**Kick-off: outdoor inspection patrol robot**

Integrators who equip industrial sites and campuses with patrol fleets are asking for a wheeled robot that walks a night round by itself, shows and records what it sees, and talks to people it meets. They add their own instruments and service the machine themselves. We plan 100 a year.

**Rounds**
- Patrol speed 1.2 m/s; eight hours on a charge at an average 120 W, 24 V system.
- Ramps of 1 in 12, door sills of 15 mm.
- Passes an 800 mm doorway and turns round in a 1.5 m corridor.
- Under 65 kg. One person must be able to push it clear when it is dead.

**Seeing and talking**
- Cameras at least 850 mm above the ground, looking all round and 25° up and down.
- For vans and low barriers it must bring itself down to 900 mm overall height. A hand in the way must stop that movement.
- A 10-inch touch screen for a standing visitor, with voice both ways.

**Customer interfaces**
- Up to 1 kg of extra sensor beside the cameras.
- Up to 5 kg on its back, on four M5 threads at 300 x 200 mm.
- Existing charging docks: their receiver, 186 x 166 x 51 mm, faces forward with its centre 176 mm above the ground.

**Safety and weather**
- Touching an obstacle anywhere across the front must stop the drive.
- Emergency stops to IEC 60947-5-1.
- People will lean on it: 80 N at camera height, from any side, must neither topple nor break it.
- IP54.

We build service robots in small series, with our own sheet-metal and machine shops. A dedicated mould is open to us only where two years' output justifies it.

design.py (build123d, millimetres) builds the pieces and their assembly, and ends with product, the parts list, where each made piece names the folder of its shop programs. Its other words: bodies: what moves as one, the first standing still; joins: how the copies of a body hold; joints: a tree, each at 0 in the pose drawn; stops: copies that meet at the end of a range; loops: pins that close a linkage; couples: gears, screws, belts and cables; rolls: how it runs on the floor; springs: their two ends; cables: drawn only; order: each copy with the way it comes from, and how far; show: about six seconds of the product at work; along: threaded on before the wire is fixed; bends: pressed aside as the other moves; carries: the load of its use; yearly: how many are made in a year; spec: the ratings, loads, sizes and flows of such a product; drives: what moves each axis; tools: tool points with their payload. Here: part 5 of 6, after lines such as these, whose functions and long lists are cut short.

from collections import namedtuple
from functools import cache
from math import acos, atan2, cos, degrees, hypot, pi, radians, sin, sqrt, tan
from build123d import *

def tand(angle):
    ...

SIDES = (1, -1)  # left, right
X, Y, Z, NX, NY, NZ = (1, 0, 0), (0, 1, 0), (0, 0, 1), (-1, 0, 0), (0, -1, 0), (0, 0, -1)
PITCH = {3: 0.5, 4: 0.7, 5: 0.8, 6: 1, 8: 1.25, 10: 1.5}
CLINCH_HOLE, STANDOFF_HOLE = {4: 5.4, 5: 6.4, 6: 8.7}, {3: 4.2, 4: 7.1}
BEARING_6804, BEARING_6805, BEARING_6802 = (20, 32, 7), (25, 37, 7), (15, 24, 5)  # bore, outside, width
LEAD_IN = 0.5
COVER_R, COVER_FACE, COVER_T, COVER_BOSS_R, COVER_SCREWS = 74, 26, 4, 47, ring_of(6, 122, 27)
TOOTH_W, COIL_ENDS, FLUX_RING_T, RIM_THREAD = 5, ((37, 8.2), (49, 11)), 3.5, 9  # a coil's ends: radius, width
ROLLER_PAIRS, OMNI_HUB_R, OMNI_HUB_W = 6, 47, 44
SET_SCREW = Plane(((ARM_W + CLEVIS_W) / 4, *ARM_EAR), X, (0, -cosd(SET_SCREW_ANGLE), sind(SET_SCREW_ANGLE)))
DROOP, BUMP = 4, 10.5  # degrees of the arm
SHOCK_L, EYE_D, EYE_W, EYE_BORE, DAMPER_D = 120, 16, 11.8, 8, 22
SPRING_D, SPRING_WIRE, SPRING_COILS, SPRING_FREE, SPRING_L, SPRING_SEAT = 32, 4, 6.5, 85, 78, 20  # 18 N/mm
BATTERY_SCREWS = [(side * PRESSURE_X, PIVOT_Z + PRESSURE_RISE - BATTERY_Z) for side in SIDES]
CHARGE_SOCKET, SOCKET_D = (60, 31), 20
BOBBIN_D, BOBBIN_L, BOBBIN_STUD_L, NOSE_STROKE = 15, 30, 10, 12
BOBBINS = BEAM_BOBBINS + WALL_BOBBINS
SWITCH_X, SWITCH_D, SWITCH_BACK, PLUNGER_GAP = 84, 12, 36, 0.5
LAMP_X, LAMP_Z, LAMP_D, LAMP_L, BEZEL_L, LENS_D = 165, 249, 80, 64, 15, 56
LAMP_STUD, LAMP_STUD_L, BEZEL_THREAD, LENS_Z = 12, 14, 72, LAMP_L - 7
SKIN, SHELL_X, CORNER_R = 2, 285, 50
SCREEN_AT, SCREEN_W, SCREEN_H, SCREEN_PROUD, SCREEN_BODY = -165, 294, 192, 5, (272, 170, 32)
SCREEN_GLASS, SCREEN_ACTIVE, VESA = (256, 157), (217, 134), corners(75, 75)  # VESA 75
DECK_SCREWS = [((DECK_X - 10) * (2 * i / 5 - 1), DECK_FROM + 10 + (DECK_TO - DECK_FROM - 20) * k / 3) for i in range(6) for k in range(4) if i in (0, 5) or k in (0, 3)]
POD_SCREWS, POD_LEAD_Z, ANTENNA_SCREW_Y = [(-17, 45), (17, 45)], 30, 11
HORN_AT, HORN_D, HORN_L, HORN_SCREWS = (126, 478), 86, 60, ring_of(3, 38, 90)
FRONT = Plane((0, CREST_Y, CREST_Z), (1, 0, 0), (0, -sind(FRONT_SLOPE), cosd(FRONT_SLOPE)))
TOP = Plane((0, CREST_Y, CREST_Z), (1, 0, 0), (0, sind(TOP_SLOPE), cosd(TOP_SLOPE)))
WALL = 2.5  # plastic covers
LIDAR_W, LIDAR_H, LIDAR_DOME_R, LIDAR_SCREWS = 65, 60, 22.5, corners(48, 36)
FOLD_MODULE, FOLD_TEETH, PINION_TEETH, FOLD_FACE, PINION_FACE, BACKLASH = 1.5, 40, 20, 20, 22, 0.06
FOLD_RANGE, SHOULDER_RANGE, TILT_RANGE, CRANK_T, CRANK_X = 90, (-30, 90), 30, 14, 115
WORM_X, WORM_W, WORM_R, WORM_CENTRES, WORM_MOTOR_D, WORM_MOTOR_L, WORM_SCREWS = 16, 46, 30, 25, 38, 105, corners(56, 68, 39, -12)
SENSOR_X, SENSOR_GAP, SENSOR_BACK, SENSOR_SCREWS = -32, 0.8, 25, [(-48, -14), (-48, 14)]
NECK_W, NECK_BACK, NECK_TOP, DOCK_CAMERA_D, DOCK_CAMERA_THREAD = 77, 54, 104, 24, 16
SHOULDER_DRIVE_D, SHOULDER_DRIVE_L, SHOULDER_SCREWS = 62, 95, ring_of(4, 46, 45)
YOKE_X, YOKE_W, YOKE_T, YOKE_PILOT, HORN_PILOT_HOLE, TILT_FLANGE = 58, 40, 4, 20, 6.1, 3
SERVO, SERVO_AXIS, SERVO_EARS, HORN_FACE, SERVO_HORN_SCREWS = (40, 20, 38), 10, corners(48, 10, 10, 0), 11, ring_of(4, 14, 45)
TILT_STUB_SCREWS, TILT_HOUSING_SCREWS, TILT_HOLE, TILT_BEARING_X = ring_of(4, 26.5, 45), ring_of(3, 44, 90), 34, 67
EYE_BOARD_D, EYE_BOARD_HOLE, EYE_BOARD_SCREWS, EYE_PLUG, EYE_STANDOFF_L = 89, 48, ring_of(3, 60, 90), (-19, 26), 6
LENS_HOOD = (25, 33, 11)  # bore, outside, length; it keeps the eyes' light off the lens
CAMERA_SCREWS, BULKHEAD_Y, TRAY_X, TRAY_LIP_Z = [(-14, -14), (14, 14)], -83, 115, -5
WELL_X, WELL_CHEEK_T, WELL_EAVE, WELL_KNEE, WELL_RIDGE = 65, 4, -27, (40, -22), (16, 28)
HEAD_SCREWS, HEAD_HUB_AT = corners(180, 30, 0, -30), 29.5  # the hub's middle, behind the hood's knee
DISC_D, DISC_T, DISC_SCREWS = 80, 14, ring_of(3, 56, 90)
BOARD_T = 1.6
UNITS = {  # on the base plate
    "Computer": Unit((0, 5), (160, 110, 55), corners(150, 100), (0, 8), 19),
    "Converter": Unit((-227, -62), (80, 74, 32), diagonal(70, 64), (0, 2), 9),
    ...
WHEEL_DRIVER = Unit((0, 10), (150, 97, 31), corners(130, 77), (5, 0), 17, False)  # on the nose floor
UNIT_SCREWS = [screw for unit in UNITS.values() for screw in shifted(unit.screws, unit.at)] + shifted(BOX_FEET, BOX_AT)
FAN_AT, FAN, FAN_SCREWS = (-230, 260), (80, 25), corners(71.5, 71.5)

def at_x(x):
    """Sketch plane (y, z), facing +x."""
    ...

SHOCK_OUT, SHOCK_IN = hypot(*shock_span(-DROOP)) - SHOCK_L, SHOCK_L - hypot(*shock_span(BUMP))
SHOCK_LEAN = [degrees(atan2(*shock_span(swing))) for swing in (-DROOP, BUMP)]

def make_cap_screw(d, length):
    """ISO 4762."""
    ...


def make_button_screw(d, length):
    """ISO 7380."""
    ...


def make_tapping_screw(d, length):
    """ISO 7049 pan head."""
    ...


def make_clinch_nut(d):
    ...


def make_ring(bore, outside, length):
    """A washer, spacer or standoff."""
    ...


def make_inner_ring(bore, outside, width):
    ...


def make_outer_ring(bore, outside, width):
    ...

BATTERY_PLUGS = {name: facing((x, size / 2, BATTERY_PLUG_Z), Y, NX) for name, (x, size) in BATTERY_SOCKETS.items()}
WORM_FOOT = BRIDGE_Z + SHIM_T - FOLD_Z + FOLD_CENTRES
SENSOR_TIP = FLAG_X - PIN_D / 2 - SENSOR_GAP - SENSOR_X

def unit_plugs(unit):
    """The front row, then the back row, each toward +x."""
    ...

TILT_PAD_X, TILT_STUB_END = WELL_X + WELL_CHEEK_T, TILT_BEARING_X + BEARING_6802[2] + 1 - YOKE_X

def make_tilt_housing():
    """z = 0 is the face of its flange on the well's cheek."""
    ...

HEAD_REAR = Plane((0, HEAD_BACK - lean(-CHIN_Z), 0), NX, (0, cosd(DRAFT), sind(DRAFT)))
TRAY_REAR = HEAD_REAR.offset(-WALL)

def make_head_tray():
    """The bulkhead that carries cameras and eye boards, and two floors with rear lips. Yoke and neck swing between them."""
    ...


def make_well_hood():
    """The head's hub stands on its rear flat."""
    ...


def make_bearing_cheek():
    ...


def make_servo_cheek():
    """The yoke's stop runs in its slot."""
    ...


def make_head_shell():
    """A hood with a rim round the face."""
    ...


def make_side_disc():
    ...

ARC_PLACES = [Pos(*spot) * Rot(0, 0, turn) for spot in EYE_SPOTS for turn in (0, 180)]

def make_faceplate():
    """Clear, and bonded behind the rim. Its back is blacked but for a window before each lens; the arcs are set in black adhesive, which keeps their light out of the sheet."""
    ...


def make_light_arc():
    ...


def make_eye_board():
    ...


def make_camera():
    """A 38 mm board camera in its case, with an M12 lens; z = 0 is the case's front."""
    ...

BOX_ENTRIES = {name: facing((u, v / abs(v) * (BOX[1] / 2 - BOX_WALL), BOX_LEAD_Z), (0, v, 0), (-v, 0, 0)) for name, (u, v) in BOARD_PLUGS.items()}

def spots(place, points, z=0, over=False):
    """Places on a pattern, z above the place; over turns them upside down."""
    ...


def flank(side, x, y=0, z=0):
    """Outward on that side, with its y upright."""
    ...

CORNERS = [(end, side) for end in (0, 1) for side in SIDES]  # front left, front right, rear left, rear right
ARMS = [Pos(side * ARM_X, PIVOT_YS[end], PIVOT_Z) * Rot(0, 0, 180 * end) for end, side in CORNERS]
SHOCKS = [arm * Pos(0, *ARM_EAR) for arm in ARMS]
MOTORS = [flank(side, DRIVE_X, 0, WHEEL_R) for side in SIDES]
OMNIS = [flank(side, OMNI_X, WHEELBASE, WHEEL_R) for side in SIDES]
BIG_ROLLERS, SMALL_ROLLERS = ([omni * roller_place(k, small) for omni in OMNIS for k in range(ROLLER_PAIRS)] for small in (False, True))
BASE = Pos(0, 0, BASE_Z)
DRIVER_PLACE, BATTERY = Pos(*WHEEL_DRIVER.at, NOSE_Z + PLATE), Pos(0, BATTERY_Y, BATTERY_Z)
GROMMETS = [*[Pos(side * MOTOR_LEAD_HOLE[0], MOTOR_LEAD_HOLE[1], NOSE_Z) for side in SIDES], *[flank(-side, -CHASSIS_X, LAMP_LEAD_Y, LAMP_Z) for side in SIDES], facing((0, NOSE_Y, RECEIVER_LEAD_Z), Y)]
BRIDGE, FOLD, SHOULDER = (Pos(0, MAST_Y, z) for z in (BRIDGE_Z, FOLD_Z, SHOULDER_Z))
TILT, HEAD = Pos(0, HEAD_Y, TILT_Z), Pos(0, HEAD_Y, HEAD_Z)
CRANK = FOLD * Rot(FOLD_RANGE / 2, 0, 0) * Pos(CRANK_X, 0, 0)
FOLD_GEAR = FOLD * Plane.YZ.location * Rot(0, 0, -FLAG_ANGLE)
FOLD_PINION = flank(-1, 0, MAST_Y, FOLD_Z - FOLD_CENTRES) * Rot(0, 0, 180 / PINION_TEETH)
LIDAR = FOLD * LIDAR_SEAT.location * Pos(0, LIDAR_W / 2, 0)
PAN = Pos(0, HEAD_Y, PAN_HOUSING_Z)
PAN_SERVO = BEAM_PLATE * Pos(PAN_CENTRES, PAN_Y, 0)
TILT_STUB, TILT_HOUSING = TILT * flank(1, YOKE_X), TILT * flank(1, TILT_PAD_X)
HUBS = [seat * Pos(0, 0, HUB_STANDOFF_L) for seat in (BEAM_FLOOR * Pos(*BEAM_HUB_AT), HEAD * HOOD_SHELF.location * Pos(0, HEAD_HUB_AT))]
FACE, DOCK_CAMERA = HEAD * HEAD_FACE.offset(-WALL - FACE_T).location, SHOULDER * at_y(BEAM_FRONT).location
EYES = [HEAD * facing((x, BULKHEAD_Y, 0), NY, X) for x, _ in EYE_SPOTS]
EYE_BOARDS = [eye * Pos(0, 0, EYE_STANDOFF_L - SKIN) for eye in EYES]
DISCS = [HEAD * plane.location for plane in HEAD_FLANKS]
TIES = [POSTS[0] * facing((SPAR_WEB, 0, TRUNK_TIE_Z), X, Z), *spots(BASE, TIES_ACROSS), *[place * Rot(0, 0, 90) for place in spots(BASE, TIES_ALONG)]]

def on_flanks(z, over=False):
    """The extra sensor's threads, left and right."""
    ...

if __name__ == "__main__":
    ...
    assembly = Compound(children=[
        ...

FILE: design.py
        *[place * make_cap_screw(3, 8) for place in spots(TILT_STUB, TILT_STUB_SCREWS, TILT_FLANGE)],  # Tilt stub screw
        TILT_HOUSING * make_tilt_housing(),  # Tilt housing-1
        *[place * make_cap_screw(3, 8) for place in spots(TILT_HOUSING, TILT_HOUSING_SCREWS, TILT_FLANGE)],  # Tilt housing screw
        TILT * flank(1, TILT_BEARING_X) * make_inner_ring(*BEARING_6802),  # Tilt inner ring-1
        TILT * flank(1, TILT_BEARING_X) * make_outer_ring(*BEARING_6802),  # Tilt outer ring-1
        HEAD * make_head_tray(),  # Head tray-1
        HEAD * make_well_hood(),  # Well hood-1
        HEAD * at_x(WELL_X).location * make_bearing_cheek(),  # Bearing cheek-1
        HEAD * at_x(-TILT_PAD_X).location * make_servo_cheek(),  # Servo cheek-1
        *[place * make_clinch_nut(4) for place in spots(HEAD * TRAY_REAR.location, HEAD_SCREWS, -SKIN, True) + on_flanks(-WALL - 0.5 - SKIN, True)],  # Tray nut
        *[place * make_ring(3, STANDOFF_HOLE[3], EYE_STANDOFF_L) for eye in EYES for place in spots(eye, EYE_BOARD_SCREWS, -SKIN)],  # Eye standoff
        *[eye * Pos(0, 0, -SKIN) * make_camera() for eye in EYES],  # Camera
        *[place * make_cap_screw(3, 8) for eye in EYES for place in spots(eye, CAMERA_SCREWS)],  # Camera screw
        *[eye * make_ring(*LENS_HOOD) for eye in EYES],  # Lens hood
        *[eye * make_eye_board() for eye in EYE_BOARDS],  # Eye board
        *[place * make_cap_screw(3, 6) for eye in EYE_BOARDS for place in spots(eye, EYE_BOARD_SCREWS, BOARD_T)],  # Eye board screw
        FACE * make_faceplate(),  # Faceplate-1
        *[FACE * place * make_light_arc() for place in ARC_PLACES],  # Light arc
        HEAD * make_head_shell(),  # Head shell-1
        *[place * make_button_screw(4, 8) for place in spots(HEAD * HEAD_REAR.location, HEAD_SCREWS) + on_flanks(0)],  # Head screw
        *[disc * make_side_disc() for disc in DISCS],  # Side disc
        *[place * make_tapping_screw(2.9, 9.5) for disc in DISCS for place in spots(disc, DISC_SCREWS, -WALL - 0.5, True)],  # Disc screw
    ])


# ======== The product

WHITE, FOAM, DARK, BLACK, STEEL, ALLOY = "#f1f1f1 paint", "#c8c8c8 foam", "#3c3c3c paint", "#262626 paint", "stainless steel", "aluminium"
SHEET, BAR, SECTION = "aluminium 5052-H32", "aluminium 6061-T6", "aluminium 6063-T6"
HUB_MOTOR = "8 inch hub servo motor 24 V 250 W, 7 N m, IP65, with N35SH magnets, 10 N m spring brake, Hall sensors, 1024-line encoder and tyre"
OMNI_WHEEL = "single-row omni wheel 200 mm, 60 kg, with axle and bearings"
DAMPER = "oil damper for coil-over, 120 mm between 8 mm eyes"
WORM_DRIVE = "self-locking worm gear motor 24 V 30 W, 600:1, 16 N m, 25 N m at rest, IP65, with friction torque limiter set to 20 N m, absolute encoder on the output and CAN driver with two safety-edge inputs"
SHOULDER_GEARMOTOR = "planetary servo gearmotor 24 V 40 W, 216:1, 15 N m, IP65, with spring brake, absolute encoder and CAN driver"
BUS_SERVO = "RS-485 bus servo 12 V 15 W, 350:1, 4.4 N m stall, endless, IP67, 12-bit absolute encoder"
CAPSULE = "capsule slip ring 12.5 mm, for USB 2 and four 2 A rings, with flange"
LAMP, LIDAR_UNIT = "LED spot lamp 80 mm, 24 V 10 W, IP67", "360 degree lidar with inertial unit, 65 x 65 x 60, 12 V 7 W, IP67, with right-angle M12 lead"
CHARGER, MONITOR = "inductive charging receiver 29.2 V 10 A, IP65", "10.1 inch panel touch monitor 12 V 8 W, IP65, with panel seal, VESA 75"


def made(material, finish, **more):
    return {"material": material, "finish": finish, **more}


def bought(name, finish, material, grams, *threads):
    return {"bought": name, "finish": finish, "material": material, "grams": grams, "threads": [thread for some in threads for thread in some]}


def standard(name, finish=STEEL):
    return {"bought": name, "finish": finish}


def thread(d, z0, z1, points=((0, 0),), male=False, pitch=None):
    return [{"male": male, "d": d, "pitch": pitch or PITCH[d], "from": [u, v, z0], "to": [u, v, z1]} for u, v in points]


def boxed(name, grams, unit, finish="black plastic"):
    return bought(name, finish, ALLOY, grams, [] if unit.feet else thread(4, 0, 8, unit.screws))


def ring_nut(name, d, pitch, height, grams, finish=STEEL):
    return bought(name, finish, "brass", grams, thread(d, 0, height, pitch=pitch))


PIECES = {
    "Chassis pan": made(SHEET, BLACK), "Chassis side left": made(SHEET, BLACK), "Chassis side right": made(SHEET, BLACK),
    "Pivot bar": made(BAR, BLACK), "Shock bar": made(BAR, BLACK), "Base plate": made(SHEET, BLACK),
    "Bearer": made(SECTION, BLACK), "Battery rail": made(SECTION, BLACK), "Bumper beam": made(SECTION, BLACK),
    "Pressure plate": made(SHEET, ALLOY), "Battery hatch": made(SHEET, DARK),
    "Swing arm": made(BAR, "black anodised aluminium"), "Pivot bush": made("phosphor bronze", "bronze"),
    "Axle cap": made("structural steel S355", "zinc steel"), "Shock spring": made("spring steel", BLACK),
    "Nose bracket": made(SHEET, "#454545 paint"), "Bumper left": made(SHEET, "#454545 paint"), "Bumper right": made(SHEET, "#454545 paint"),
    "Front panel": made(SHEET, WHITE), "Side panel left": made(SHEET, WHITE), "Side panel right": made(SHEET, WHITE),
    "Seam strip": made(SHEET, WHITE), "Crest strip": made(SHEET, WHITE), "Roof strip": made(SHEET, WHITE), "Top cover": made(SHEET, WHITE), "Deck ledge": made(SHEET, WHITE),
    "Deck gasket": made("foam", "black foam"), "Deck": made(SHEET, "#4a4a4a paint"), "Screen clamp": made(SHEET, ALLOY), "Antenna pod": made("PA12", WHITE),
    "Frame rail": made(SECTION, ALLOY), "Frame upright": made(SECTION, ALLOY), "Frame brace": made(SECTION, ALLOY), "Mast bridge": made(BAR, ALLOY),
    "Bearing block": made(BAR, ALLOY), "Cross shaft": made("stainless steel 303", STEEL), "Shaft spacer": made("stainless steel 303", STEEL),
    "Fold gear": made("steel C45", "nickel"), "Fold pinion": made("steel C45", "nickel"), "Gearmotor shim": made("stainless steel 304", STEEL), "Sensor bracket": made(SHEET, ALLOY),
    "Stop crank": made(BAR, ALLOY), "Plinth": made("PA12", WHITE), "Lidar plate": made(SHEET, ALLOY), "Lidar post": made(BAR, ALLOY), "Spar": made(BAR, WHITE),
    "Plinth gasket": made("foam", FOAM), "Heel gasket": made("foam", FOAM), "End seal": made("foam", FOAM), "Lidar gasket": made("foam", FOAM), "Hood gasket": made("foam", FOAM),
    "Hub wiper": made("silicone", "#e8e8e8 rubber"), "Cable stub": made("stainless steel 303", STEEL),
    "Post shell left": made("PA12", WHITE), "Post shell right": made("PA12", WHITE), "Arm cover": made("PA12", WHITE), "Shoulder stub": made("stainless steel 303", STEEL),
    "Cheek left": made(BAR, ALLOY), "Cheek right": made(BAR, ALLOY), "Beam plate": made(BAR, ALLOY), "Beam floor": made(SHEET, WHITE), "Beam cover": made("PA12", WHITE),
    "Pan housing": made(BAR, ALLOY), "Pan sleeve": made(BAR, ALLOY), "Pan spindle": made(BAR, ALLOY), "Pan gear": made("steel C45", "nickel"), "Pan pinion": made("brass C360", "brass"),
    "Yoke": made(SHEET, DARK), "Tilt stub": made("stainless steel 303", STEEL), "Tilt housing": made(BAR, ALLOY),
    "Head tray": made(SHEET, BLACK), "Well hood": made(SHEET, BLACK), "Bearing cheek": made(SHEET, BLACK), "Servo cheek": made(SHEET, BLACK),
    "Head shell": made("ASA", "#f1f1f1 plastic"), "Side disc": made("PA12", "#454545 paint"),
    "Faceplate": made("acrylic", "#353535 plastic"),
    "Light arc": made("acrylic", "white plastic"),  # opal
    "Eye board": made("FR4", "black plastic"), "Control board": made("FR4", "green plastic"),
    "Control box": made("PA12", "#454545 paint"), "Box gasket": made("foam", "black foam"), "Box lid": made(SHEET, ALLOY), "Hub": made("FR4", "green plastic"),
}
for name, piece in PIECES.items():
    piece["folder"] = name.lower().replace(" ", "_")

PIECES |= {
    "Motor axle": bought(HUB_MOTOR, "zinc steel", "steel", 230), "Motor brake": bought(HUB_MOTOR, "steel", "steel", 470), "Motor stator": bought(HUB_MOTOR, "steel", "electrical steel M400-50A", 700),
    "Motor winding": bought(HUB_MOTOR, "copper", "copper", 330), "Hall board": bought(HUB_MOTOR, "green plastic", "FR4", 5),
    "Motor magnets": bought(HUB_MOTOR, "nickel", "NdFeB N35SH", 175), "Motor flux ring": bought(HUB_MOTOR, "steel", "steel", 240), "Motor lip seal": bought(HUB_MOTOR, "black rubber", "rubber NBR", 3),
    "Motor rim": bought(HUB_MOTOR, ALLOY, ALLOY, 720, *[thread(4, side * (COVER_FACE - COVER_T), side * (COVER_FACE - COVER_T - RIM_THREAD), COVER_SCREWS) for side in SIDES]),
    "Motor outer cover": bought(HUB_MOTOR, "#dfe0e2 paint", ALLOY, 250), "Motor inner cover": bought(HUB_MOTOR, ALLOY, ALLOY, 200),
    "Motor inner ring": bought(HUB_MOTOR, "steel", "steel", 14), "Motor outer ring": bought(HUB_MOTOR, "steel", "steel", 26),
    "Tyre": bought(HUB_MOTOR, "#303030 rubber", "rubber NR", 750),
    "Omni axle": bought(OMNI_WHEEL, "zinc steel", "steel", 110), "Omni hub": bought(OMNI_WHEEL, "#383838 paint", ALLOY, 650),
    "Omni inner ring": bought(OMNI_WHEEL, "steel", "steel", 12), "Omni outer ring": bought(OMNI_WHEEL, "steel", "steel", 25),
    "Big roller": bought(OMNI_WHEEL, "#303030 plastic", "polyurethane", 78), "Small roller": bought(OMNI_WHEEL, "#303030 plastic", "polyurethane", 22),
    "Damper body": bought(DAMPER, "black anodised aluminium", ALLOY, 45, thread(DAMPER_D, 109, 85, male=True, pitch=1)), "Damper rod": bought(DAMPER, "steel", "steel", 60),
    "Ring nut": bought("ring nut M22x1 with nylon insert", ALLOY, ALLOY, 9, thread(DAMPER_D, 0, 7, pitch=1)),
    "Pivot bolt": bought("shoulder screw ISO 7379 12 x 70, M10, zinc flake", "zinc steel", "steel", 87, thread(10, 0, -16, male=True)),
    "Shock bolt": bought("shoulder screw ISO 7379 8 x 40, M6, zinc flake", "zinc steel", "steel", 23, thread(6, 0, -11, male=True)),
    "Flag pin": bought("slotted spring pin ISO 8752 6 x 50, zinc flake", "zinc steel", "spring steel", 7), "Spar pin": bought("slotted spring pin ISO 8752 6 x 60, zinc flake", "zinc steel", "spring steel", 8),
    "Crank pin": bought("slotted spring pin ISO 8752 6 x 36, zinc flake", "zinc steel", "spring steel", 5), "Thrust washer": bought("shim washer DIN 988 12 x 18 x 1", STEEL, STEEL, 1.1),
    "Bobbin": bought("rubber bobbin mount 15 x 30, M4 x 10 male and M4 female, 45 Shore A, 15 N/mm", "black rubber", "rubber NR", 11, thread(4, 0, -BOBBIN_STUD_L, male=True), thread(4, BOBBIN_L, BOBBIN_L - 7)),
    "Bumper switch": bought("plunger safety switch M12, two NC contacts, 24 V 3 A, trips at 0.5 mm, 12 mm overtravel, IP67", "nickel", "brass", 35, thread(SWITCH_D, 12, -SWITCH_BACK, male=True, pitch=1)),
    "Post pad": bought("self-adhesive pressure-sensitive safety pad 45 x 124 x 1, IP65", "#f1f1f1 plastic", "PET", 7), "Cover pad": bought("self-adhesive pressure-sensitive safety pad 45 x 186 x 1, IP65", "#f1f1f1 plastic", "PET", 10),

    "Beam pad": bought("self-adhesive pressure-sensitive safety pad 268 x 102 x 3, foam-faced, cut to shape, IP65", "#f1f1f1 plastic", "PET", 45),
    "Rear handle": bought("bridge handle, 235 mm centres, for M6", "black plastic", "PA6-GF30", 130), "Payload nut": bought("closed-end clinch nut M5", STEEL, STEEL, 2, thread(5, 0.9, -7)),
    "Slip ring body": bought(CAPSULE, "black plastic", "PC", 7), "Slip ring rotor": bought(CAPSULE, "black plastic", "PC", 4), "Rotor bush": bought("rubber bush 5 x 14 x 5", "black rubber", "rubber EPDM", 0.8),
    "Worm gearmotor case": bought(WORM_DRIVE, "grey paint", ALLOY, 980, thread(5, WORM_FOOT, WORM_FOOT + 12, WORM_SCREWS)),
    "Worm gearmotor output": bought(WORM_DRIVE, "steel", "steel", 290, thread(4, PINION_FACE / 2 - LEAD_IN, PINION_FACE / 2 - 13)),
    "Shoulder gearmotor case": bought(SHOULDER_GEARMOTOR, BLACK, ALLOY, 830, thread(4, 0, -10, SHOULDER_SCREWS)), "Shoulder gearmotor output": bought(SHOULDER_GEARMOTOR, "steel", "steel", 115),
    "Servo case": bought(BUS_SERVO, "black anodised aluminium", ALLOY, 80), "Servo horn": bought(BUS_SERVO, ALLOY, ALLOY, 8, thread(3, HORN_FACE, 6.3, SERVO_HORN_SCREWS)),
    "Battery": bought("LiFePO4 battery pack 25.6 V 40 Ah, IP65, with handle, guide pins, protection board (BMS), thermistor, 60 A main fuse, two 15 A charge inputs and a live 2 A outlet with a separate 25.6 V 0.5 Ah battery behind it, each fused", "#27405e plastic", "ABS", 8200,
                      [{"male": False, "d": 6, "pitch": 1, "from": [x, 0, z], "to": [x, -12, z]} for x, z in BATTERY_SCREWS]),
    "Receiver base": bought(CHARGER, "#9a9a9a paint", ALLOY, 700), "Receiver cover": bought(CHARGER, "#343434 plastic", "PC", 450),
    "Lamp body": bought(LAMP, "#2c2c2c paint", ALLOY, 170, thread(LAMP_STUD, 0, -LAMP_STUD_L, male=True, pitch=1), thread(BEZEL_THREAD, LAMP_L - BEZEL_L, LENS_Z, male=True, pitch=1)),
    "Lamp bezel": bought(LAMP, ALLOY, ALLOY, 45, thread(BEZEL_THREAD, LAMP_L - BEZEL_L, LENS_Z + 2, pitch=1)), "Lamp lens": bought(LAMP, "white plastic", "PC", 20),
    "Screen case": bought(MONITOR, "#353535 plastic", "ABS", 900, thread(4, -SCREEN_BODY[2], 8 - SCREEN_BODY[2], VESA)), "Screen glass": bought(MONITOR, "#4b4b4b plastic", "PET", 20),
    "Lidar body": bought(LIDAR_UNIT, "#667075 paint", ALLOY, 240, thread(3, 0, 6, LIDAR_SCREWS)), "Lidar dome": bought(LIDAR_UNIT, "#0b4f96 plastic", "PC", 25),
    "Antenna": bought("combined GNSS and cellular antenna 46 mm, 5 V, IP67, with two leads", "#3a3a3a plastic", "ASA", 55, thread(3, 0, 8, [(0, side * ANTENNA_SCREW_Y) for side in SIDES])),
    "Horn": bought("weatherproof horn loudspeaker 8 ohm 15 W", "#d8d8d8 plastic", "ASA", 280, thread(4, 0, 10, HORN_SCREWS)),
    "Microphone array": bought("potted USB four-microphone array 5 V 0.5 W, 35 mm pitch, IP67, with port membranes and adhesive gasket", "black plastic", "FR4", 18),
    "Camera": bought("cased USB camera 38 mm with M12 lens, 5 V 2 W, IP67", "black plastic", ALLOY, 55, thread(3, 0, -8, CAMERA_SCREWS)),
    "Dock camera": bought("USB panel camera M16, 5 V 1 W, IP67", "#3a3a3a plastic", ALLOY, 20, thread(DOCK_CAMERA_THREAD, 0, -24, male=True, pitch=1)),
    "Limit sensor": bought("inductive proximity switch M8, flush, 2 mm, 24 V, IP67", "nickel", "brass", 14, thread(8, SENSOR_TIP, -SENSOR_BACK, male=True, pitch=1)),
    "Stop button": bought("emergency stop switch 22 mm, two NC contacts, 24 V 3 A, IP65", "red plastic", "PA6", 45, thread(22, 0, -14, male=True, pitch=1)),
    "Power button": bought("latching power switch 22 mm, 24 V 5 A, IP65", STEEL, STEEL, 30, thread(22, 0, -14, male=True, pitch=1)),
    "Release button": bought("momentary push button 22 mm, one NO contact, 24 V 5 A, IP65", STEEL, STEEL, 30, thread(22, 0, -14, male=True, pitch=1)),
    "Service port": bought("panel RJ45 socket 22 mm with cap", "black plastic", "PA6", 20, thread(22, 0, -14, male=True, pitch=1)),
    "Charge socket": bought("panel charge socket M20, 29.2 V 15 A, with cap", "black plastic", "PA6", 30, thread(SOCKET_D, 0, -12, male=True, pitch=1)),
    "Panel nut": ring_nut("panel nut M22x1", 22, 1, 4, 7), "Socket nut": ring_nut("panel nut M20x1", SOCKET_D, 1, 4, 6),
    "Switch nut": ring_nut("sensor nut M12x1", SWITCH_D, 1, 4, 4), "Lamp nut": ring_nut("panel nut M12x1", LAMP_STUD, 1, 6, 8), "Camera nut": ring_nut("panel nut M16x1", DOCK_CAMERA_THREAD, 1, 4, 5), "Sensor nut": ring_nut("sensor nut M8x1", 8, 1, 3, 1.3),
    "Wheel driver": boxed("potted two-channel hub motor driver 24 V, IP67, 15 A rated and 30 A peak a channel, with brake outputs, brake release input, forward limit input, safe torque off and CAN", 560, WHEEL_DRIVER),
    "Computer": boxed("fanless GPU computer 12 V 40 W, IP65, with two fused 12 V 2 A powered-USB ports", 1050, UNITS["Computer"], "black anodised aluminium"),
    "Converter": boxed("potted DC-DC converter 24 V to 12 V 15 A, IP67, short-circuit proof", 290, UNITS["Converter"], ALLOY),
    "Supply fuses": boxed("fuse box 32 V, IP66: 7.5 A, 3 A and 3 A fuses", 55, UNITS["Supply fuses"]),
    "Router": boxed("cellular router with Ethernet switch and 12 V over Ethernet, 12 V 8 W, IP65", 280, UNITS["Router"]),
    "Amplifier": boxed("potted audio amplifier 12 V 15 W, IP67", 110, UNITS["Amplifier"]),
    "RTK receiver": boxed("dual-antenna RTK receiver, USB 5 V 2 W, IP67", 130, UNITS["RTK receiver"], "blue paint"),
    "Contactor": boxed("sealed DC contactor 24 V 80 A, coil 2 W, IP67, with precharge circuit and mirror contact", 190, UNITS["Contactor"]),
    "Fuse box": boxed("fuse box 32 V, IP66: 40 A, 15 A, 15 A and 5 A fuses", 110, UNITS["Fuse box"]),
    "Branch fuses": boxed("fuse box 32 V, IP66: 5 A and 7.5 A fuses", 45, UNITS["Branch fuses"]),
    "Fan": bought("fan 80 x 25, 24 V 2 W (12 to 30 V), IP55", "black plastic", "PBT", 75, thread(4, 0, FAN[1], FAN_SCREWS)), "Air filter": bought("fan filter guard 80 mm", "black plastic", "PP", 15),
    "Grommet": bought("slit rubber grommet 10 x 24 for 2 mm sheet", "black rubber", "rubber EPDM", 3), "Large grommet": bought("rubber grommet 30 x 36 for 2 mm sheet", "black rubber", "rubber EPDM", 3),
    "Pod grommet": bought("rubber grommet 8 x 12 for 2 mm sheet", "black rubber", "rubber EPDM", 0.6), "Trunk grommet": bought("rubber grommet 14 x 20 for 10 mm plate", "black rubber", "rubber EPDM", 3),
    "Pin bush": bought("rubber grommet 10 x 16 for 2 mm sheet", "black rubber", "rubber EPDM", 1.2),
    "Cable sleeve": bought("slit rubber sleeve grommet 7 x 10 x 22", "black rubber", "rubber EPDM", 1.3), "Stub sleeve": bought("slit rubber sleeve grommet 13 x 15 x 31", "black rubber", "rubber EPDM", 2),
    "Box grommet": bought("slit slide-in grommet for 3 to 5 mm cable, 10 mm notch, 2 mm wall, IP65", "grey rubber", "rubber EPDM", 1.5),
    "Light pipe": bought("panel light pipe 3 x 34 for a 4 mm hole", "clear", "PC", 0.3),
    "Cable tie": bought("cable tie on self-adhesive mount 19 x 19", "black plastic", "PA6", 1.2), "Lens hood": bought("self-adhesive foam ring 25 x 33 x 11", "black foam", "foam", 0.5),
    "V-ring": bought("V-ring seal VA-45", "black rubber", "rubber NBR", 4),
    "Pivot cap": bought("snap-in blanking plug for a 20 mm hole", "#3a3a3a plastic", "PA6", 1),
    "Tilt stop": bought("round spacer 4.3 x 8 x 12", STEEL, STEEL, 3), "Pinion washer": bought("mudguard washer 4.3 x 16 x 1.5", STEEL, STEEL, 2),
    "Shell screw": standard("ISO7380 M5x10", "black stainless steel"), "Deck screw": standard("ISO7380 M4x6", "black stainless steel"), "Cover screw": standard("ISO10642 M4x12", "#5f6e6c paint"),
}
STANDARD_PARTS = {
    "CLINCH M4": ("Nose nut", "Hatch nut", "Receiver nut", "Unit nut", "Tray nut", "Yoke nut"), "CLINCH M5": ("Bearer nut", "Tab nut", "Seam nut", "Bracket nut"), "CLINCH M6": ("Lip nut", "Handle nut"),
    "STANDOFF M4x3": ("Deck standoff",), "STANDOFF M3x6": ("Eye standoff", "Hub standoff"), "ISO2338 8x36": ("Shock pin",), "ISO2338 8x24": ("Stop pin",), "ISO2338 4x12": ("Dowel",), "ISO4026 M4x8": ("Pin screw",),
    "BEARING 6804": ("Mast inner ring", "Mast outer ring"), "BEARING 6805": ("Pan inner ring", "Pan outer ring"), "BEARING 6802": ("Tilt inner ring", "Tilt outer ring"),
    "ISO7380 M4x8": ("Driver screw", "Unit screw", "Hatch screw", "Screen screw", "Floor screw", "Head screw"), "ISO7380 M4x10": ("Horn screw", "Beam cover screw"), "ISO10642 M4x10": ("Post screw", "Nose screw"),
    "ISO7380 M4x12": ("Receiver screw", "Pinion screw", "Plinth screw"), "ISO7380 M4x16": ("Fan screw",),
    "ISO7380 M5x10": ("Bearer screw",), "ISO7380 M6x10": ("Base screw",), "ISO7380 M6x12": ("Battery screw", "Rail bolt"),
    "ISO4762 M3x6": ("Eye board screw", "Hub screw"), "ISO4762 M3x8": ("Pan servo screw", "Tilt horn screw", "Tilt stub screw", "Tilt servo screw", "Tilt housing screw", "Camera screw", "Lidar screw", "Slip ring screw"),
    "ISO4762 M3x10": ("Antenna screw", "Pan pinion screw"), "ISO7380 M3x16": ("Pan gear screw",),
    "ISO4762 M4x10": ("Yoke screw",), "ISO4762 M4x12": ("Stub screw", "Cheek screw"), "ISO4762 M4x16": ("Drive screw",), "ISO4762 M4x20": ("Tilt stop screw",), "ISO4762 M4x30": ("Pan housing screw",),
    "ISO4762 M5x16": ("Bracket screw",), "ISO4762 M5x20": ("Gearmotor screw",), "ISO4762 M6x16": ("Handle screw",), "ISO4762 M6x20": ("Axle screw", "Block screw", "Lidar post screw"),
    "TAPPING 2.9x9.5": ("Disc screw", "Board screw"), "TAPPING 3.5x9.5": ("Pod screw", "Lid screw"), "TAPPING 3.5x13": ("Arm cover screw",),
}
PIECES |= {name: standard(size) for size, names in STANDARD_PARTS.items() for name in names}


def some(name, count, first=1):
    return [f"{name}-{k}" for k in range(first, first + count)]


def share(name, count, k):
    """The copies that belong to the k-th of several like groups, from 0."""
    return some(name, count, k * count + 1)


def each(k, *names):
    return [f"{name}-{k + 1}" for name in names]


def one(*names):
    return each(0, *names)


def point(place):
    return [round(v, 4) for v in place.position]


def way(place, local=Z):
    return [round(v, 6) for v in (place * Pos(*local)).position - place.position]


def back(direction):
    return [-v for v in direction]


def hinge(name, on, moves, at, axis, **more):
    return {"name": name, "type": "hinge", "on": on, "moves": moves, "at": at, "axis": axis, **more}


def put(copies, direction=None, travel=30):
    return {"put": [copies] if isinstance(copies, str) else copies, **({"from": direction, "travel": travel} if direction else {})}


def put_along(copies, *moves):
    """Each move is a direction and a length, from their place outward."""
    return {"put": [copies] if isinstance(copies, str) else copies, "path": [[round(length * v, 4) for v in direction] for direction, length in moves]}


def group(name, *steps):
    return {"group": name, "steps": list(steps)}


def pressed(copies, into):
    return [[copy, into, "press"] for copy in copies]


WELL_CHEEKS = ("Bearing cheek", "Servo cheek")
CORNER_NAMES = ("front left", "front right", "rear left", "rear right")
MOTOR_FIXED = [each(k, "Motor axle", "Motor stator", "Motor winding", "Hall board", "Motor brake") + share("Motor inner ring", 2, k) for k in range(2)]
MOTOR_TURNING = [each(k, "Motor rim", "Motor flux ring", "Motor magnets", "Motor outer cover", "Motor inner cover", "Motor lip seal", "Tyre") + share("Motor outer ring", 2, k) for k in range(2)]
OMNI_FIXED = [each(k, "Omni axle") + share("Omni inner ring", 2, k) for k in range(2)]
OMNI_TURNING = [each(k, "Omni hub") + share("Omni outer ring", 2, k) for k in range(2)]
ROLLERS = [share("Big roller", ROLLER_PAIRS, k) + share("Small roller", ROLLER_PAIRS, k) for k in range(2)]

bodies, joints, joins, loops, stops, springs, corner_steps = {"chassis": ["Chassis pan-1"]}, [], [], [], [], [], []
for k, (corner, (end, side)) in enumerate(zip(CORNER_NAMES, CORNERS)):
    arm, wheel, damper, rod = (f"{corner} {part}" for part in ("arm", "wheel", "damper", "damper rod"))
    swing_arm, body, piston, spring, nut, pin, set_screw, cap = each(k, "Swing arm", "Damper body", "Damper rod", "Shock spring", "Ring nut", "Shock pin", "Pin screw", "Axle cap")
    fixed, turning, bushes, outward = (MOTOR_FIXED + OMNI_FIXED)[k], (MOTOR_TURNING + OMNI_TURNING)[k], share("Pivot bush", 2, k), [side, 0, 0]
    bodies[arm] = [swing_arm, pin, set_screw, cap, *bushes, *share("Axle screw", 4, k), *fixed]
    bodies[wheel] = turning + ([] if end else share("Cover screw", 12, k))
    bodies[damper], bodies[rod] = [body, nut, spring], [piston]
    joints += [hinge(f"{corner} swing", "chassis", arm, point(ARMS[k]), way(ARMS[k], NX), range=[-DROOP, BUMP]),
               hinge(wheel, arm, wheel, point((MOTORS + OMNIS)[k]), X),
               hinge(f"{corner} shock eye", "chassis", damper, point(SHOCKS[k] * Pos(0, 0, SHOCK_L)), way(ARMS[k], X), range=SHOCK_LEAN),
               {"name": f"{corner} shock", "type": "slide", "on": damper, "moves": rod, "at": point(SHOCKS[k]), "axis": Z, "range": [-SHOCK_OUT, SHOCK_IN]}]
    loops.append({"between": [rod, arm], "at": point(SHOCKS[k]), "axis": X})
    stops += [{"joint": f"{corner} swing", "at": angle, "between": [piston, body]} for angle in (-DROOP, BUMP)]
    springs.append({"copy": spring, "from": [rod, point(SHOCKS[k] * Pos(0, 0, SPRING_SEAT))], "to": [damper, point(SHOCKS[k] * Pos(0, 0, SPRING_SEAT + SPRING_L))]})
    joins += pressed(bushes, swing_arm)
    wheel_steps = [put(fixed + turning + ROLLERS[k - 2])] if end else [put(fixed + turning), put(share("Cover screw", 6, 2 * k), outward), put(share("Cover screw", 6, 2 * k + 1), back(outward))]
    corner_steps += [
        group(f"{corner} shock", put([body, piston]), put(spring, Z, 120), put(nut, Z, 40)), group(wheel, *wheel_steps),
        group(corner, put(swing_arm), put(bushes[0], way(ARMS[k], X), 20), put(bushes[1], way(ARMS[k], NX), 20), put(f"@{corner} shock", Z), put(pin, outward, 40), put(set_screw, way(ARMS[k] * SET_SCREW.location)),
              put(f"@{wheel}", NZ, 40), put(cap, NZ), put(share("Axle screw", 4, k), NZ)),
        put(each(k, "Thrust washer"), outward), put(f"@{corner}", outward, 150), put(each(k, "Pivot bolt", "Shock bolt"), outward, 90)]
for k in range(2):
    for copy, place in zip(ROLLERS[k], BIG_ROLLERS[k * ROLLER_PAIRS:][:ROLLER_PAIRS] + SMALL_ROLLERS[k * ROLLER_PAIRS:][:ROLLER_PAIRS]):
        bodies[copy.lower()] = [copy]
        joints.append(hinge(copy.lower(), f"{CORNER_NAMES[k + 2]} wheel", copy.lower(), point(place), way(place)))

bodies["mast"] = (one("Cross shaft", "Fold gear", "Flag pin", "Stop crank", "Crank pin", "Post shell left", "Post shell right", "Cable stub", "Stub sleeve", "Shoulder stub", "Shoulder gearmotor output", "Cable tie")
                  + some("Mast inner ring", 4) + some("Post screw", 4) + some("Arm cover screw", 4) + some("Stub screw", 8)
                  + [copy for k in range(2) for copy in each(k, "Shaft spacer", "Spar", "Spar pin", "Stop pin", "Arm cover", "Pivot cap", "Post pad", "Cover pad")])
bodies["fold pinion"] = one("Worm gearmotor output", "Fold pinion", "Pinion washer", "Pinion screw")
bodies["crossbeam"] = (one("Cheek left", "Cheek right", "Beam plate", "Shoulder gearmotor case", "Hub", "Beam cover", "Beam floor", "Beam pad", "Dock camera", "Camera nut", "Servo case", "Pan housing", "Slip ring body")
                       + ["Stop button-2", "Panel nut-5"] + some("Dowel", 2, 3) + some("Slip ring screw", 3) + some("Mast outer ring", 2, 3) + some("Pan outer ring", 2) + some("Beam cover screw", 2)
                       + [copy for name in ("Cheek screw", "Drive screw", "Floor screw", "Pan servo screw", "Pan housing screw", "Hub standoff", "Hub screw") for copy in some(name, 4)])
bodies["pan pinion"] = one("Servo horn", "Pan pinion") + some("Pan pinion screw", 4)
bodies["yoke"] = (one("Pan spindle", "Pan sleeve", "Pan gear", "Slip ring rotor", "Rotor bush", "V-ring", "Yoke", "Yoke nut", "Tilt stop", "Tilt stop screw", "Tilt stub", "Cable sleeve", "Tilt inner ring") + ["Servo horn-2"] + some("Pan inner ring", 2)
                  + [copy for name in ("Pan gear screw", "Yoke screw", "Tilt horn screw", "Tilt stub screw") for copy in some(name, 4)])
bodies["head"] = (one("Head tray", "Well hood", *WELL_CHEEKS, "Head shell", "Faceplate", "Tilt housing", "Tilt outer ring") + ["Servo case-2", "Hub-2"] + share("Hub standoff", 4, 1) + share("Hub screw", 4, 1) + some("Tilt housing screw", 3) + some("Eye standoff", 6) + some("Eye board screw", 6) + some("Disc screw", 6)
                  + [copy for name in ("Camera", "Lens hood", "Eye board", "Side disc") for copy in some(name, 2)]
                  + [copy for name in ("Tilt servo screw", "Camera screw", "Light arc") for copy in some(name, 4)] + some("Tray nut", 8) + some("Head screw", 8))
# Once the mast leaves upright, the controller keeps the tilt at 0 and the shoulder's angle at the fold's or more; the fold stops if the shoulder lags.
# So the crossbeam comes down pad first, its stop button looks rearward in the open, and the head stays 150 from the deck at any pan.
joints += [
    hinge("fold", "chassis", "mast", point(FOLD), NX, range=[0, FOLD_RANGE], after={"shoulder": FOLD_RANGE}),
    hinge("fold pinion", "chassis", "fold pinion", point(FOLD_PINION), NX),
    hinge("shoulder", "mast", "crossbeam", point(SHOULDER), X, range=list(SHOULDER_RANGE)),
    hinge("pan", "crossbeam", "yoke", point(PAN), Z),  # endless, on its slip ring
    hinge("pan pinion", "crossbeam", "pan pinion", point(PAN_SERVO), Z),
    hinge("tilt", "yoke", "head", point(TILT), X, range=[-TILT_RANGE, TILT_RANGE]),
]
for joint, angles, between in (("fold", (0, FOLD_RANGE), ["Stop pin-1", "Bearing block-1"]), ("shoulder", SHOULDER_RANGE, ["Stop pin-2", "Cheek left-1"]), ("tilt", (-TILT_RANGE, TILT_RANGE), one("Tilt stop", "Servo cheek"))):
    stops += [{"joint": joint, "at": angle, "between": between} for angle in angles]
POST_SHELLS, BUMPERS = one("Post shell left", "Post shell right"), one("Bumper left", "Bumper right")

# Screws in metal are set with medium threadlocker, the pivot bolts at 8 N m and the shock bolts at 3, which their seats bear; gears, bushes and the V-ring's lip are greased.
# Welds are TIG seams; the seam and roof strips and the deck's ledge are spot-welded
CHASSIS_SIDES, SIDE_PANELS = one("Chassis side left", "Chassis side right"), one("Side panel left", "Side panel right")
joins += [[side, other, "weld"] for side in CHASSIS_SIDES for other in ["Chassis pan-1", "Bumper beam-1", *some("Pivot bar", 2), *some("Shock bar", 2), *some("Bearer", 2)]]
joins += [[rail, other, "weld"] for rail in some("Battery rail", 2) for other in ["Chassis pan-1", *some("Pivot bar", 2)]] + [[bearer, "Chassis pan-1", "weld"] for bearer in some("Bearer", 2)]
joins += [[*one(*pair), "weld"] for pair in (("Bumper beam", "Chassis pan"), ("Bumper left", "Nose bracket"), ("Bumper right", "Nose bracket"), ("Crest strip", "Front panel"), ("Lidar post", "Lidar plate"))] + [[strip, "Top cover-1", "weld"] for strip in some("Roof strip", 2)]
joins += [[f"{tube_name}-{k}", other, "weld"] for k in (1, 2) for tube_name in ("Frame upright", "Frame brace") for other in (f"Frame rail-{k}", "Mast bridge-1")]
joins += [[panel, other, "weld"] for k, panel in enumerate(SIDE_PANELS) for other in ("Top cover-1", f"Seam strip-{k + 1}")] + [["Deck ledge-1", "Top cover-1", "weld"]]
joins += [[cheek, other, "weld"] for cheek in one(*WELL_CHEEKS) for other in one("Head tray", "Well hood")] + pressed(some("Tray nut", 8) + some("Eye standoff", 6), "Head tray-1")
joins += pressed(some("Nose nut", 4), "Bumper beam-1") + pressed(some("Hub standoff", 4), "Beam floor-1") + pressed(some("Hub standoff", 4, 5), "Well hood-1") + [["Beam pad-1", "Beam floor-1", "glue"]]
joins += (pressed(some("Nose nut", 4, 5) + some("Hatch nut", 4) + some("Handle nut", 2), "Chassis pan-1") + pressed(some("Receiver nut", 4), "Nose bracket-1") + pressed(some("Tab nut", 4) + some("Unit nut", len(UNIT_SCREWS)), "Base plate-1")
          + pressed(some("Deck standoff", len(DECK_SCREWS)), "Deck ledge-1") + pressed(some("Bracket nut", 2), "Sensor bracket-1") + pressed(["Flag pin-1"], "Fold gear-1") + pressed(["Flag pin-1", "Crank pin-1", *some("Spar pin", 2)], "Cross shaft-1")
          + pressed(one("Crank pin", "Stop pin"), "Stop crank-1") + pressed(["Stop pin-2"], "Spar-1") + pressed(some("Dowel", 2), "Mast bridge-1") + pressed(some("Dowel", 2, 3), "Beam plate-1")
          + pressed(some("Payload nut", 4), "Deck-1") + pressed(["Yoke nut-1"], "Yoke-1") + pressed(["Stub sleeve-1"], "Cable stub-1") + pressed(["Slip ring rotor-1"], "Rotor bush-1")
          + pressed(some("Pan outer ring", 2), "Pan housing-1") + pressed(["Tilt outer ring-1"], "Tilt housing-1") + pressed(one("V-ring", "Rotor bush"), "Pan spindle-1") + pressed(["Cable sleeve-1"], "Tilt stub-1"))
for k in range(2):
    joins += (pressed(share("Lip nut", 4, k), CHASSIS_SIDES[k]) + pressed(each(k, "Seam nut"), f"Seam strip-{k + 1}") + pressed(each(k, "Spar pin"), f"Spar-{k + 1}")
              + pressed(each(k, "Mast outer ring"), f"Bearing block-{k + 1}") + pressed(each(k + 2, "Mast outer ring"), one("Cheek left", "Cheek right")[k])
              + pressed(share("Bearer nut", 2, k), f"Bearer-{k + 1}") + [[f"Pivot cap-{k + 1}", POST_SHELLS[k], "snap"]]
              + [[copy, to, "glue"] for copy, to in zip(each(k, "Post pad", "Cover pad", "Hub wiper", "End seal"), (POST_SHELLS[k], f"Arm cover-{k + 1}", "Top cover-1", "Plinth-1"))])
joins += [[copy, sheet, "snap"] for copy, sheet in zip(some("Grommet", 5) + some("Pin bush", 2) + some("Large grommet", 3) + some("Pod grommet", 2) + some("Trunk grommet", 2),
                                                       ["Chassis pan-1"] * 2 + CHASSIS_SIDES + ["Chassis pan-1"] * 3 + ["Base plate-1"] * 3 + SIDE_PANELS + ["Mast bridge-1"] * 2)]
joins += [[gasket, "Plinth-1", "glue"] for gasket in one("Plinth gasket", "Heel gasket", "Lidar gasket", "Hood gasket")]
joins += [[copy, "Faceplate-1", "glue"] for copy in some("Light arc", 4) + ["Head shell-1"]] + [["Microphone array-1", "Front panel-1", "glue"], ["Deck gasket-1", "Deck ledge-1", "glue"], ["Screen glass-1", "Screen case-1", "glue"]]
joins += [[copy, "Head tray-1", "glue"] for copy in some("Lens hood", 2)] + [["Box gasket-1", "Box lid-1", "glue"], ["Light pipe-1", "Box lid-1", "glue"]] + [[copy, "Base plate-1" if k else "Spar-1", "glue"] for k, copy in enumerate(some("Cable tie", len(TIES)))]

OUT, UP_FRONT, UP_TOP, UP_LIDAR, DOWN_ROOF = (X, NX), way(FRONT.location), way(TOP.location), way(LIDAR), way(TOP.location, Y)
order = [
    group("chassis", put("Chassis pan-1"), put(CHASSIS_SIDES[0], X), put(CHASSIS_SIDES[1], NX), put(some("Pivot bar", 2), Z, 220), put(some("Shock bar", 2), X, 340), put(some("Battery rail", 2), Y, 510), put(some("Bearer", 2), Z), put("Bumper beam-1", NY),
          put(some("Lip nut", 8), NZ, 10), put(some("Nose nut", 4), Y), put_along(some("Nose nut", 4, 5), (Y, 30), (Z, 120)), put_along(some("Hatch nut", 4) + some("Handle nut", 2), (NY, 30), (Z, 200)), *[put_along(some("Bearer nut", 4)[k::2], (NZ, 3), (OUT[k], 20)) for k in range(2)],
          *[put(copy, way(place), 10) for copy, place in zip(some("Grommet", 5), GROMMETS)], put(some("Pin bush", 2), Y, 10),
          put_along("Wheel driver-1", (Z, 1), (NY, 45), (Z, 130)), put(some("Driver screw", 4), NZ)),
    put("@chassis"), *corner_steps,
    put(some("Bumper switch", 2), NY, 40), put(some("Switch nut", 2), NY, 35), put(some("Switch nut", 2, 3), Y, 40), put(some("Bobbin", len(BOBBINS)), NY),
    group("nose", put("Nose bracket-1"), put(BUMPERS[0], X), put(BUMPERS[1], NX), put(some("Receiver nut", 4), Y, 10),
          *[step for k in range(2) for step in (put(each(k, "Lamp body", "Lamp bezel", "Lamp lens"), NY, 90), put(each(k, "Lamp nut"), Y, 15))]),
    put("@nose", NY), put(some("Nose screw", len(BOBBINS)), NY),
    put(one("Receiver base", "Receiver cover"), NY, 50), put(some("Receiver screw", 4), NY, 50),
    group("control box", put("Control box-1"), put("Control board-1", Z, 50), put(some("Board screw", 6), Z, 50), put(some("Box grommet", len(BOX_ENTRIES)), Z)),
    group("box lid", put("Box lid-1"), put("Box gasket-1", NZ), put("Light pipe-1", Z, 40)),
    group("base", put("Base plate-1"), *[put(share("Tab nut", 2, k), OUT[1 - k], 10) for k in range(2)], put(some("Unit nut", len(UNIT_SCREWS)), NZ, 10), put(some("Large grommet", 3), Z, 10),
          put(one(*UNITS, "Fan") + some("Cable tie", len(TIES) - 1, 2), Z), put("@control box", Z), put(some("Unit screw", len(UNIT_SCREWS)), Z, 70), put("@box lid", Z, 40), put(some("Lid screw", 4), Z),
          put("Air filter-1", NZ), put(some("Fan screw", 4), NZ)),
    put("@base", Z, 60), put(some("Base screw", 4) + some("Bearer screw", 4), Z),
    *[group(f"block {k + 1}", put(each(k, "Bearing block")), put(each(k, "Mast inner ring", "Mast outer ring"), OUT[k], 15)) for k in range(2)],
    group("stop crank", put("Stop crank-1"), put("Stop pin-1", X)),
    group("cross shaft", put("Cross shaft-1"), put("Fold gear-1", X, 180), put("Flag pin-1", way(FOLD_GEAR, NX), 55), put("@stop crank", X, 60), put("Crank pin-1", way(CRANK, Y), 40), put("@block 1", X, 40), put("@block 2", NX, 40)),
    group("lidar mount", put("Lidar post-1"), put("Lidar plate-1", Z)),
    group("plinth", put("Plinth-1"), put(one("Plinth gasket", "Heel gasket"), back(UP_TOP)), put("End seal-1", X), put("End seal-2", NX), put("Hood gasket-1", way(LIDAR, NY)), put("Lidar gasket-1", UP_LIDAR),
          put_along(one("Lidar body", "Lidar dome"), (way(LIDAR, NY), 45), (UP_LIDAR, 50)), put("@lidar mount", NZ, 60), put(some("Lidar screw", 4), back(UP_LIDAR), 60)),
    group("worm drive", put(one("Worm gearmotor case", "Worm gearmotor output")), put("Fold pinion-1", NX), put("Pinion washer-1", NX), put("Pinion screw-1", NX)),
    group("limit sensors", put("Sensor bracket-1"), put(some("Bracket nut", 2), Z, 10), put(some("Limit sensor", 2), X, 40), put(some("Sensor nut", 2), X), put(some("Sensor nut", 2, 3), NX)),
    group("mast", put(some("Frame rail", 2)), put(some("Frame upright", 2) + some("Frame brace", 2), Z), put("Mast bridge-1", Z), put(some("Trunk grommet", 2) + some("Dowel", 2), Z, 15), put("Gearmotor shim-1", Z),
          put("@worm drive", Z, 130), put(some("Gearmotor screw", 4), NZ), put("@limit sensors", Z), put(some("Bracket screw", 2), NZ), put("@cross shaft", Z, 80), put(some("Block screw", 4), NZ),
          put("@plinth", Z, 130), put("Lidar post screw-1", NZ), put(some("Plinth screw", 2), Y)),
    put("@mast", Z, 60), put("Shaft spacer-1", X, 20), put("Shaft spacer-2", NX, 20), put(some("Rail bolt", 4), Z, 40),
    *[group(f"pod {k + 1}", put(each(k, "Antenna pod")), put(each(k, "Antenna"), Z), put(share("Antenna screw", 2, k), NZ, 100)) for k in range(2)],
    *[group(f"flank {k + 1}", put(SIDE_PANELS[k]), put(each(k, "Seam strip"), OUT[1 - k]), put(each(k, "Seam nut"), OUT[1 - k], 10)) for k in range(2)],
    group("shell", put("Top cover-1"), put(["Deck ledge-1", *some("Roof strip", 2)], back(UP_TOP)), put("@flank 1", X), put("@flank 2", NX), put(some("Deck standoff", len(DECK_SCREWS)), back(UP_TOP), 10),
          *[step for k in range(2) for step in (put(each(k, "Pod grommet"), OUT[1 - k], 10), put(f"@pod {k + 1}", OUT[k]), put(share("Pod screw", 2, k), OUT[1 - k]))], put("Horn-1", X), put(some("Horn screw", 3), NX),
          put(one("Stop button", "Release button", "Power button", "Service port"), Y, 45), put(some("Panel nut", 4), NY, 45), put(some("Hub wiper", 2), UP_TOP)),
    group("pan bearing", put("Pan housing-1"), put(each(0, "Pan inner ring", "Pan outer ring"), NZ, 30), put("Pan sleeve-1", Z, 40), put(each(1, "Pan inner ring", "Pan outer ring"), Z, 15), put("Pan spindle-1", Z, 60),
          put("Rotor bush-1", NZ), put("Pan gear-1", NZ), put(some("Pan gear screw", 4), NZ)),
    group("crossbeam", put("Cheek right-1"), put(one("Shoulder gearmotor case", "Shoulder gearmotor output"), X, 40), put(some("Drive screw", 4), NX), put("Beam plate-1", Z), put(some("Dowel", 2, 3), Z, 15), put("Cheek left-1", NZ), put(some("Cheek screw", 4), Z),
          *[put(each(k + 2, "Mast inner ring", "Mast outer ring"), OUT[k], 25) for k in range(2)],
          put(one("Servo case", "Servo horn"), NZ), put(some("Pan servo screw", 4), NZ), put("Pan pinion-1", Z), put(some("Pan pinion screw", 4), Z),
          put("@pan bearing", Z), put(some("Pan housing screw", 4), Z, 70), put(one("Slip ring body", "Slip ring rotor"), NZ, 45), put(some("Slip ring screw", 3), NZ)),
    group("clad crossbeam", put("@crossbeam"), put("Beam cover-1", Z, 160), put(some("Beam cover screw", 2), Y), put("Dock camera-1", way(DOCK_CAMERA)), put("Camera nut-1", way(DOCK_CAMERA, NZ), 22),
          put("Stop button-2", Y, 45), put("Panel nut-5", NY, 38), put("V-ring-1", Z)),
    group("spar 1", put("Spar-1"), put("Stop pin-2", NX), put("Cable stub-1", X, 40), put(some("Stub screw", 4), X), put("Stub sleeve-1", X, 40)),
    group("spar 2", put("Spar-2"), put("Shoulder stub-1", NX, 40), put(some("Stub screw", 4, 5), NX)),
    put("@spar 2", NX, 20), put("Spar pin-2", Y, 65), put("@clad crossbeam", X), put("@spar 1", X, 20), put("Spar pin-1", Y, 65), put("Cable tie-1", X),
    group("yoke", put("Yoke-1"), put("Yoke nut-1", X, 10)), put("@yoke", Z), put(some("Yoke screw", 4), Z, 90),
    group("head frame", put("Head tray-1"), put(one(*WELL_CHEEKS), Z, 130), put("Well hood-1", Z, 100), put(some("Tray nut", 4), NY, 10), *[put(share("Tray nut", 2, k + 2), OUT[1 - k], 10) for k in range(2)], put(some("Eye standoff", 6), Y, 10),
          {"put": some("Camera", 2), "path": [[0, 8.5, 0], [0, 0, 90]]}, put(some("Camera screw", 4), NY), put(some("Lens hood", 2), NY), put(some("Eye board", 2), NY), put(some("Eye board screw", 6), NY),
          put(some("Hub standoff", 4, 5), way(HUBS[1], NZ), 10), put("Hub-2", way(HUBS[1]), 60), put(some("Hub screw", 4, 5), way(HUBS[1]))),
    put("@head frame", Z, 100), put(["Servo case-2", "Servo horn-2"], NX, 60), put(some("Tilt servo screw", 4), NX, 50), put(some("Tilt horn screw", 4), X, 15), put("Tilt stop-1", NX), put("Tilt stop screw-1", NX),
    group("tilt stub", put("Tilt stub-1"), put("Cable sleeve-1", NX)), put("@tilt stub", X, 60), put(some("Tilt stub screw", 4), X, 60),
    group("tilt bearing", put("Tilt housing-1"), put(one("Tilt inner ring", "Tilt outer ring"), X, 15)), put("@tilt bearing", X, 50), put(some("Tilt housing screw", 3), X, 40),
    group("face", put("Faceplate-1"), put(some("Light arc", 4), way(FACE), 10)),
    group("head shell", put("Head shell-1"), {"put": ["@face"], "path": [[0, 20, 0], [0, 0, -140]]},
          *[step for k in range(2) for step in (put(each(k, "Side disc"), way(DISCS[k])), put(share("Disc screw", 3, k), way(DISCS[k], NZ)))]),
    put("@head shell", Z, 140), put(some("Head screw", 4), way(HEAD_REAR.location)), *[put(share("Head screw", 2, k + 2), way(DISCS[k])) for k in range(2)],
    *[step for k in range(2) for step in (
        group(f"post {k + 1}", put(POST_SHELLS[k]), put(each(k, "Arm cover"), OUT[k], 40), put(share("Arm cover screw", 2, k), OUT[1 - k], 100), put(each(k, "Pivot cap"), OUT[k], 15), put(each(k, "Post pad", "Cover pad"), Y)),
        put(f"@post {k + 1}", OUT[k], 60))], put(some("Post screw", 4), Y),
    group("beam floor", put("Beam floor-1"), put(some("Hub standoff", 4), NZ, 10), put("Hub-1", Z), put(some("Hub screw", 4), Z), put("Beam pad-1", NZ)), put("@beam floor", NZ), put(some("Floor screw", 4), NZ),
    put_along("@shell", (DOWN_ROOF, 85), (Z, 750)), put("Shell screw-3", X), put("Shell screw-6", NX), put("Rear handle-1", Y), put(some("Handle screw", 2), Y, 60),
    put("Battery-1", Y, 550), put_along("Pressure plate-1", (Y, 60), (Z, 15), (Y, 200)), put(some("Battery screw", 4), Y, 250),
    group("hatch", put("Battery hatch-1"), put("Charge socket-1", Y), put("Socket nut-1", NY)), put("@hatch", Y, 40), put(some("Hatch screw", 4), Y),
    group("deck", put("Deck-1"), put(some("Payload nut", 4), back(UP_TOP), 10)), put("Deck gasket-1", UP_TOP), put("@deck", UP_TOP), put(some("Deck screw", len(DECK_SCREWS)), UP_TOP),
    group("front", put("Front panel-1"), put("Crest strip-1", UP_TOP), put(one("Screen case", "Screen glass"), UP_FRONT, 50), put(one("Screen clamp", "Microphone array"), back(UP_FRONT), 50), put(some("Screen screw", 4), back(UP_FRONT)),
          put("Stop button-3", UP_FRONT, 45), put("Panel nut-6", back(UP_FRONT), 45)),
    put("@front", back(DOWN_ROOF), 150), put(some("Shell screw", 2), X), put(some("Shell screw", 2, 4), NX),
]

# Supply rails
#   Pack, 25.6 V 40 A, from the battery's 60 A fuse; the power button switches its management board, and with it everything below.
#     The receiver (10 A) and the hatch's socket (15 A) feed only the pack's two charge inputs, each behind a 15 A fuse and the management board.
#   Drives, 24 V 40 A, from the fuse box through the contactor, which precharges first, to the wheel driver and the branch fuses: 5 A for the fold motor, 7.5 A up the trunk for the shoulder motor and the hubs' servo supplies.
#   Control, 24 V 2 A, from the fuse box's 5 A fuse and the board's own: control board, lamps, fan, limit sensors, stop loops, contactor coil.
#   12 V 15 A, from the converter through the supply fuses: 7.5 A for the computer, 3 A for the router (and through it the lidar), 3 A for the amplifier. The computer's two fused 2 A ports feed the screen and the trunk.
#   5 V 2 A in each hub, from its own converter on the trunk's 12 V pair (0.8 A in all) or the drive rail: the docking camera, 0.2 A; head cameras and eye boards, 1.4 A. The hub dims the eyes.
#   12 V 2 A in each hub, from its own converter on the drive rail: its servo.
#   5 V 0.9 A a port, from the computer: microphones, RTK receiver and antennas.
#   Release, 24 V 2 A, from the pack's live outlet, which has a 0.5 Ah battery of its own in the pack's case, with its own protection; the main cells only charge it.
# Loads
#   Hub motors, with Hall sensors, encoders and spring brakes: wheel driver, 15 A rated and 30 A peak in each motor, 30 A at most from the rail; it lifts the brakes, 0.3 A each. One lead through each hollow axle.
#   Release button: while it is held, it lifts both wheel brakes through the driver's release input, so that a stopped or dead robot can be pushed.
#   Fold motor and encoder: its own driver, 3 A peak; power lead from the branch fuses, CAN lead from the control board. Its worm holds the mast. Each post's two pressure pads lie in series on one of its safety-edge inputs,
#     the crossbeam's pad with the left post's. Its torque limiter slips at 40 N m about the fold axis, so without current about 170 N under the head's rear edge lifts the mast off whatever it lies on.
#   Shoulder motor, brake and encoder: its own driver, 4 A peak, which lifts the brake; one lead, with CAN, from the crossbeam's hub.
#   Pan and tilt servos with encoders: their own drivers, 1.5 A peak each at 12 V; RS-485 leads from the hubs. The head's USB, 12 V and 24 V pass the slip ring, the 24 V behind a 2 A fuse on the crossbeam's hub.
#   Stop buttons, on the front panel, the crossbeam and the rear wall: two loops through their NC contacts; the front one's lie in series with the rear one's, on its lead. One feeds the contactor's coil, the other the wheel driver's safe-torque-off input;
#     either stops the wheels and drops their brakes. The control board reads both loops and the contactor's mirror contact, and won't restart if they disagree.
#   Bumper switches: 120 N anywhere on receiver, lamps or bumpers trips one. Their first contacts lie in series on the wheel driver's forward limit input, which brakes both wheels and then lets them turn only backward,
#     so the robot backs off by itself. Their second contacts go to two inputs of the control board, which drops the contactor if a wheel still drives forward.
#     Before the nose meets its stops, the bobbins take 8.6 J in the middle and 0.8 J at the worst corner. The controller allows 1.2 m/s only where the lidar has seen the next 2 m free,
#     and slows to 0.15 m/s for the last 0.5 m to anything: that is 0.6 J, and under 400 N.
#   Limit sensors: two inputs of the control board. Lamps and fan: two of its output switches, 1 A and 0.1 A.
BEND = 3.2  # of a cable's diameter

def cable(d, *route, finish="black rubber"):
    """From plug to plug round the corners given. A name among them is the body that carries what follows."""
    body, stations = "chassis", []
    for item in route:
        if isinstance(item, str):
            body = item
        else:
            stations.append((body, item.position if isinstance(item, Location) else Vector(item)))
    ways = [(b - a).normalized() for (_, a), (_, b) in zip(stations, stations[1:])]
    through = [(*stations[0], ways[0])]
    for (body, corner), arriving, leaving in zip(stations[1:], ways, ways[1:]):
        reach = BEND * d * tand(arriving.get_angle(leaving) / 2)
        through += [(body, corner - arriving * reach, arriving), (body, corner + leaving * reach, leaving)][:1 + (reach > 0.1)]
    through.append((*stations[-1], ways[-1]))
    return {"d": d, "finish": finish, "through": [[body, [round(v, 2) for v in at], [round(v, 4) for v in heading]] for body, at, heading in through]}


def plugs(place, unit):
    return [place * at for at in unit_plugs(unit)]


COMPUTER, CONVERTER, SUPPLIES, ROUTER, AMPLIFIER, RTK, CONTACTOR, BRANCHES, FUSES = (plugs(BASE * Pos(*unit.at), unit) for unit in UNITS.values())
DRIVER, PACK = plugs(DRIVER_PLACE, WHEEL_DRIVER), {name: BATTERY * at for name, at in BATTERY_PLUGS.items()}
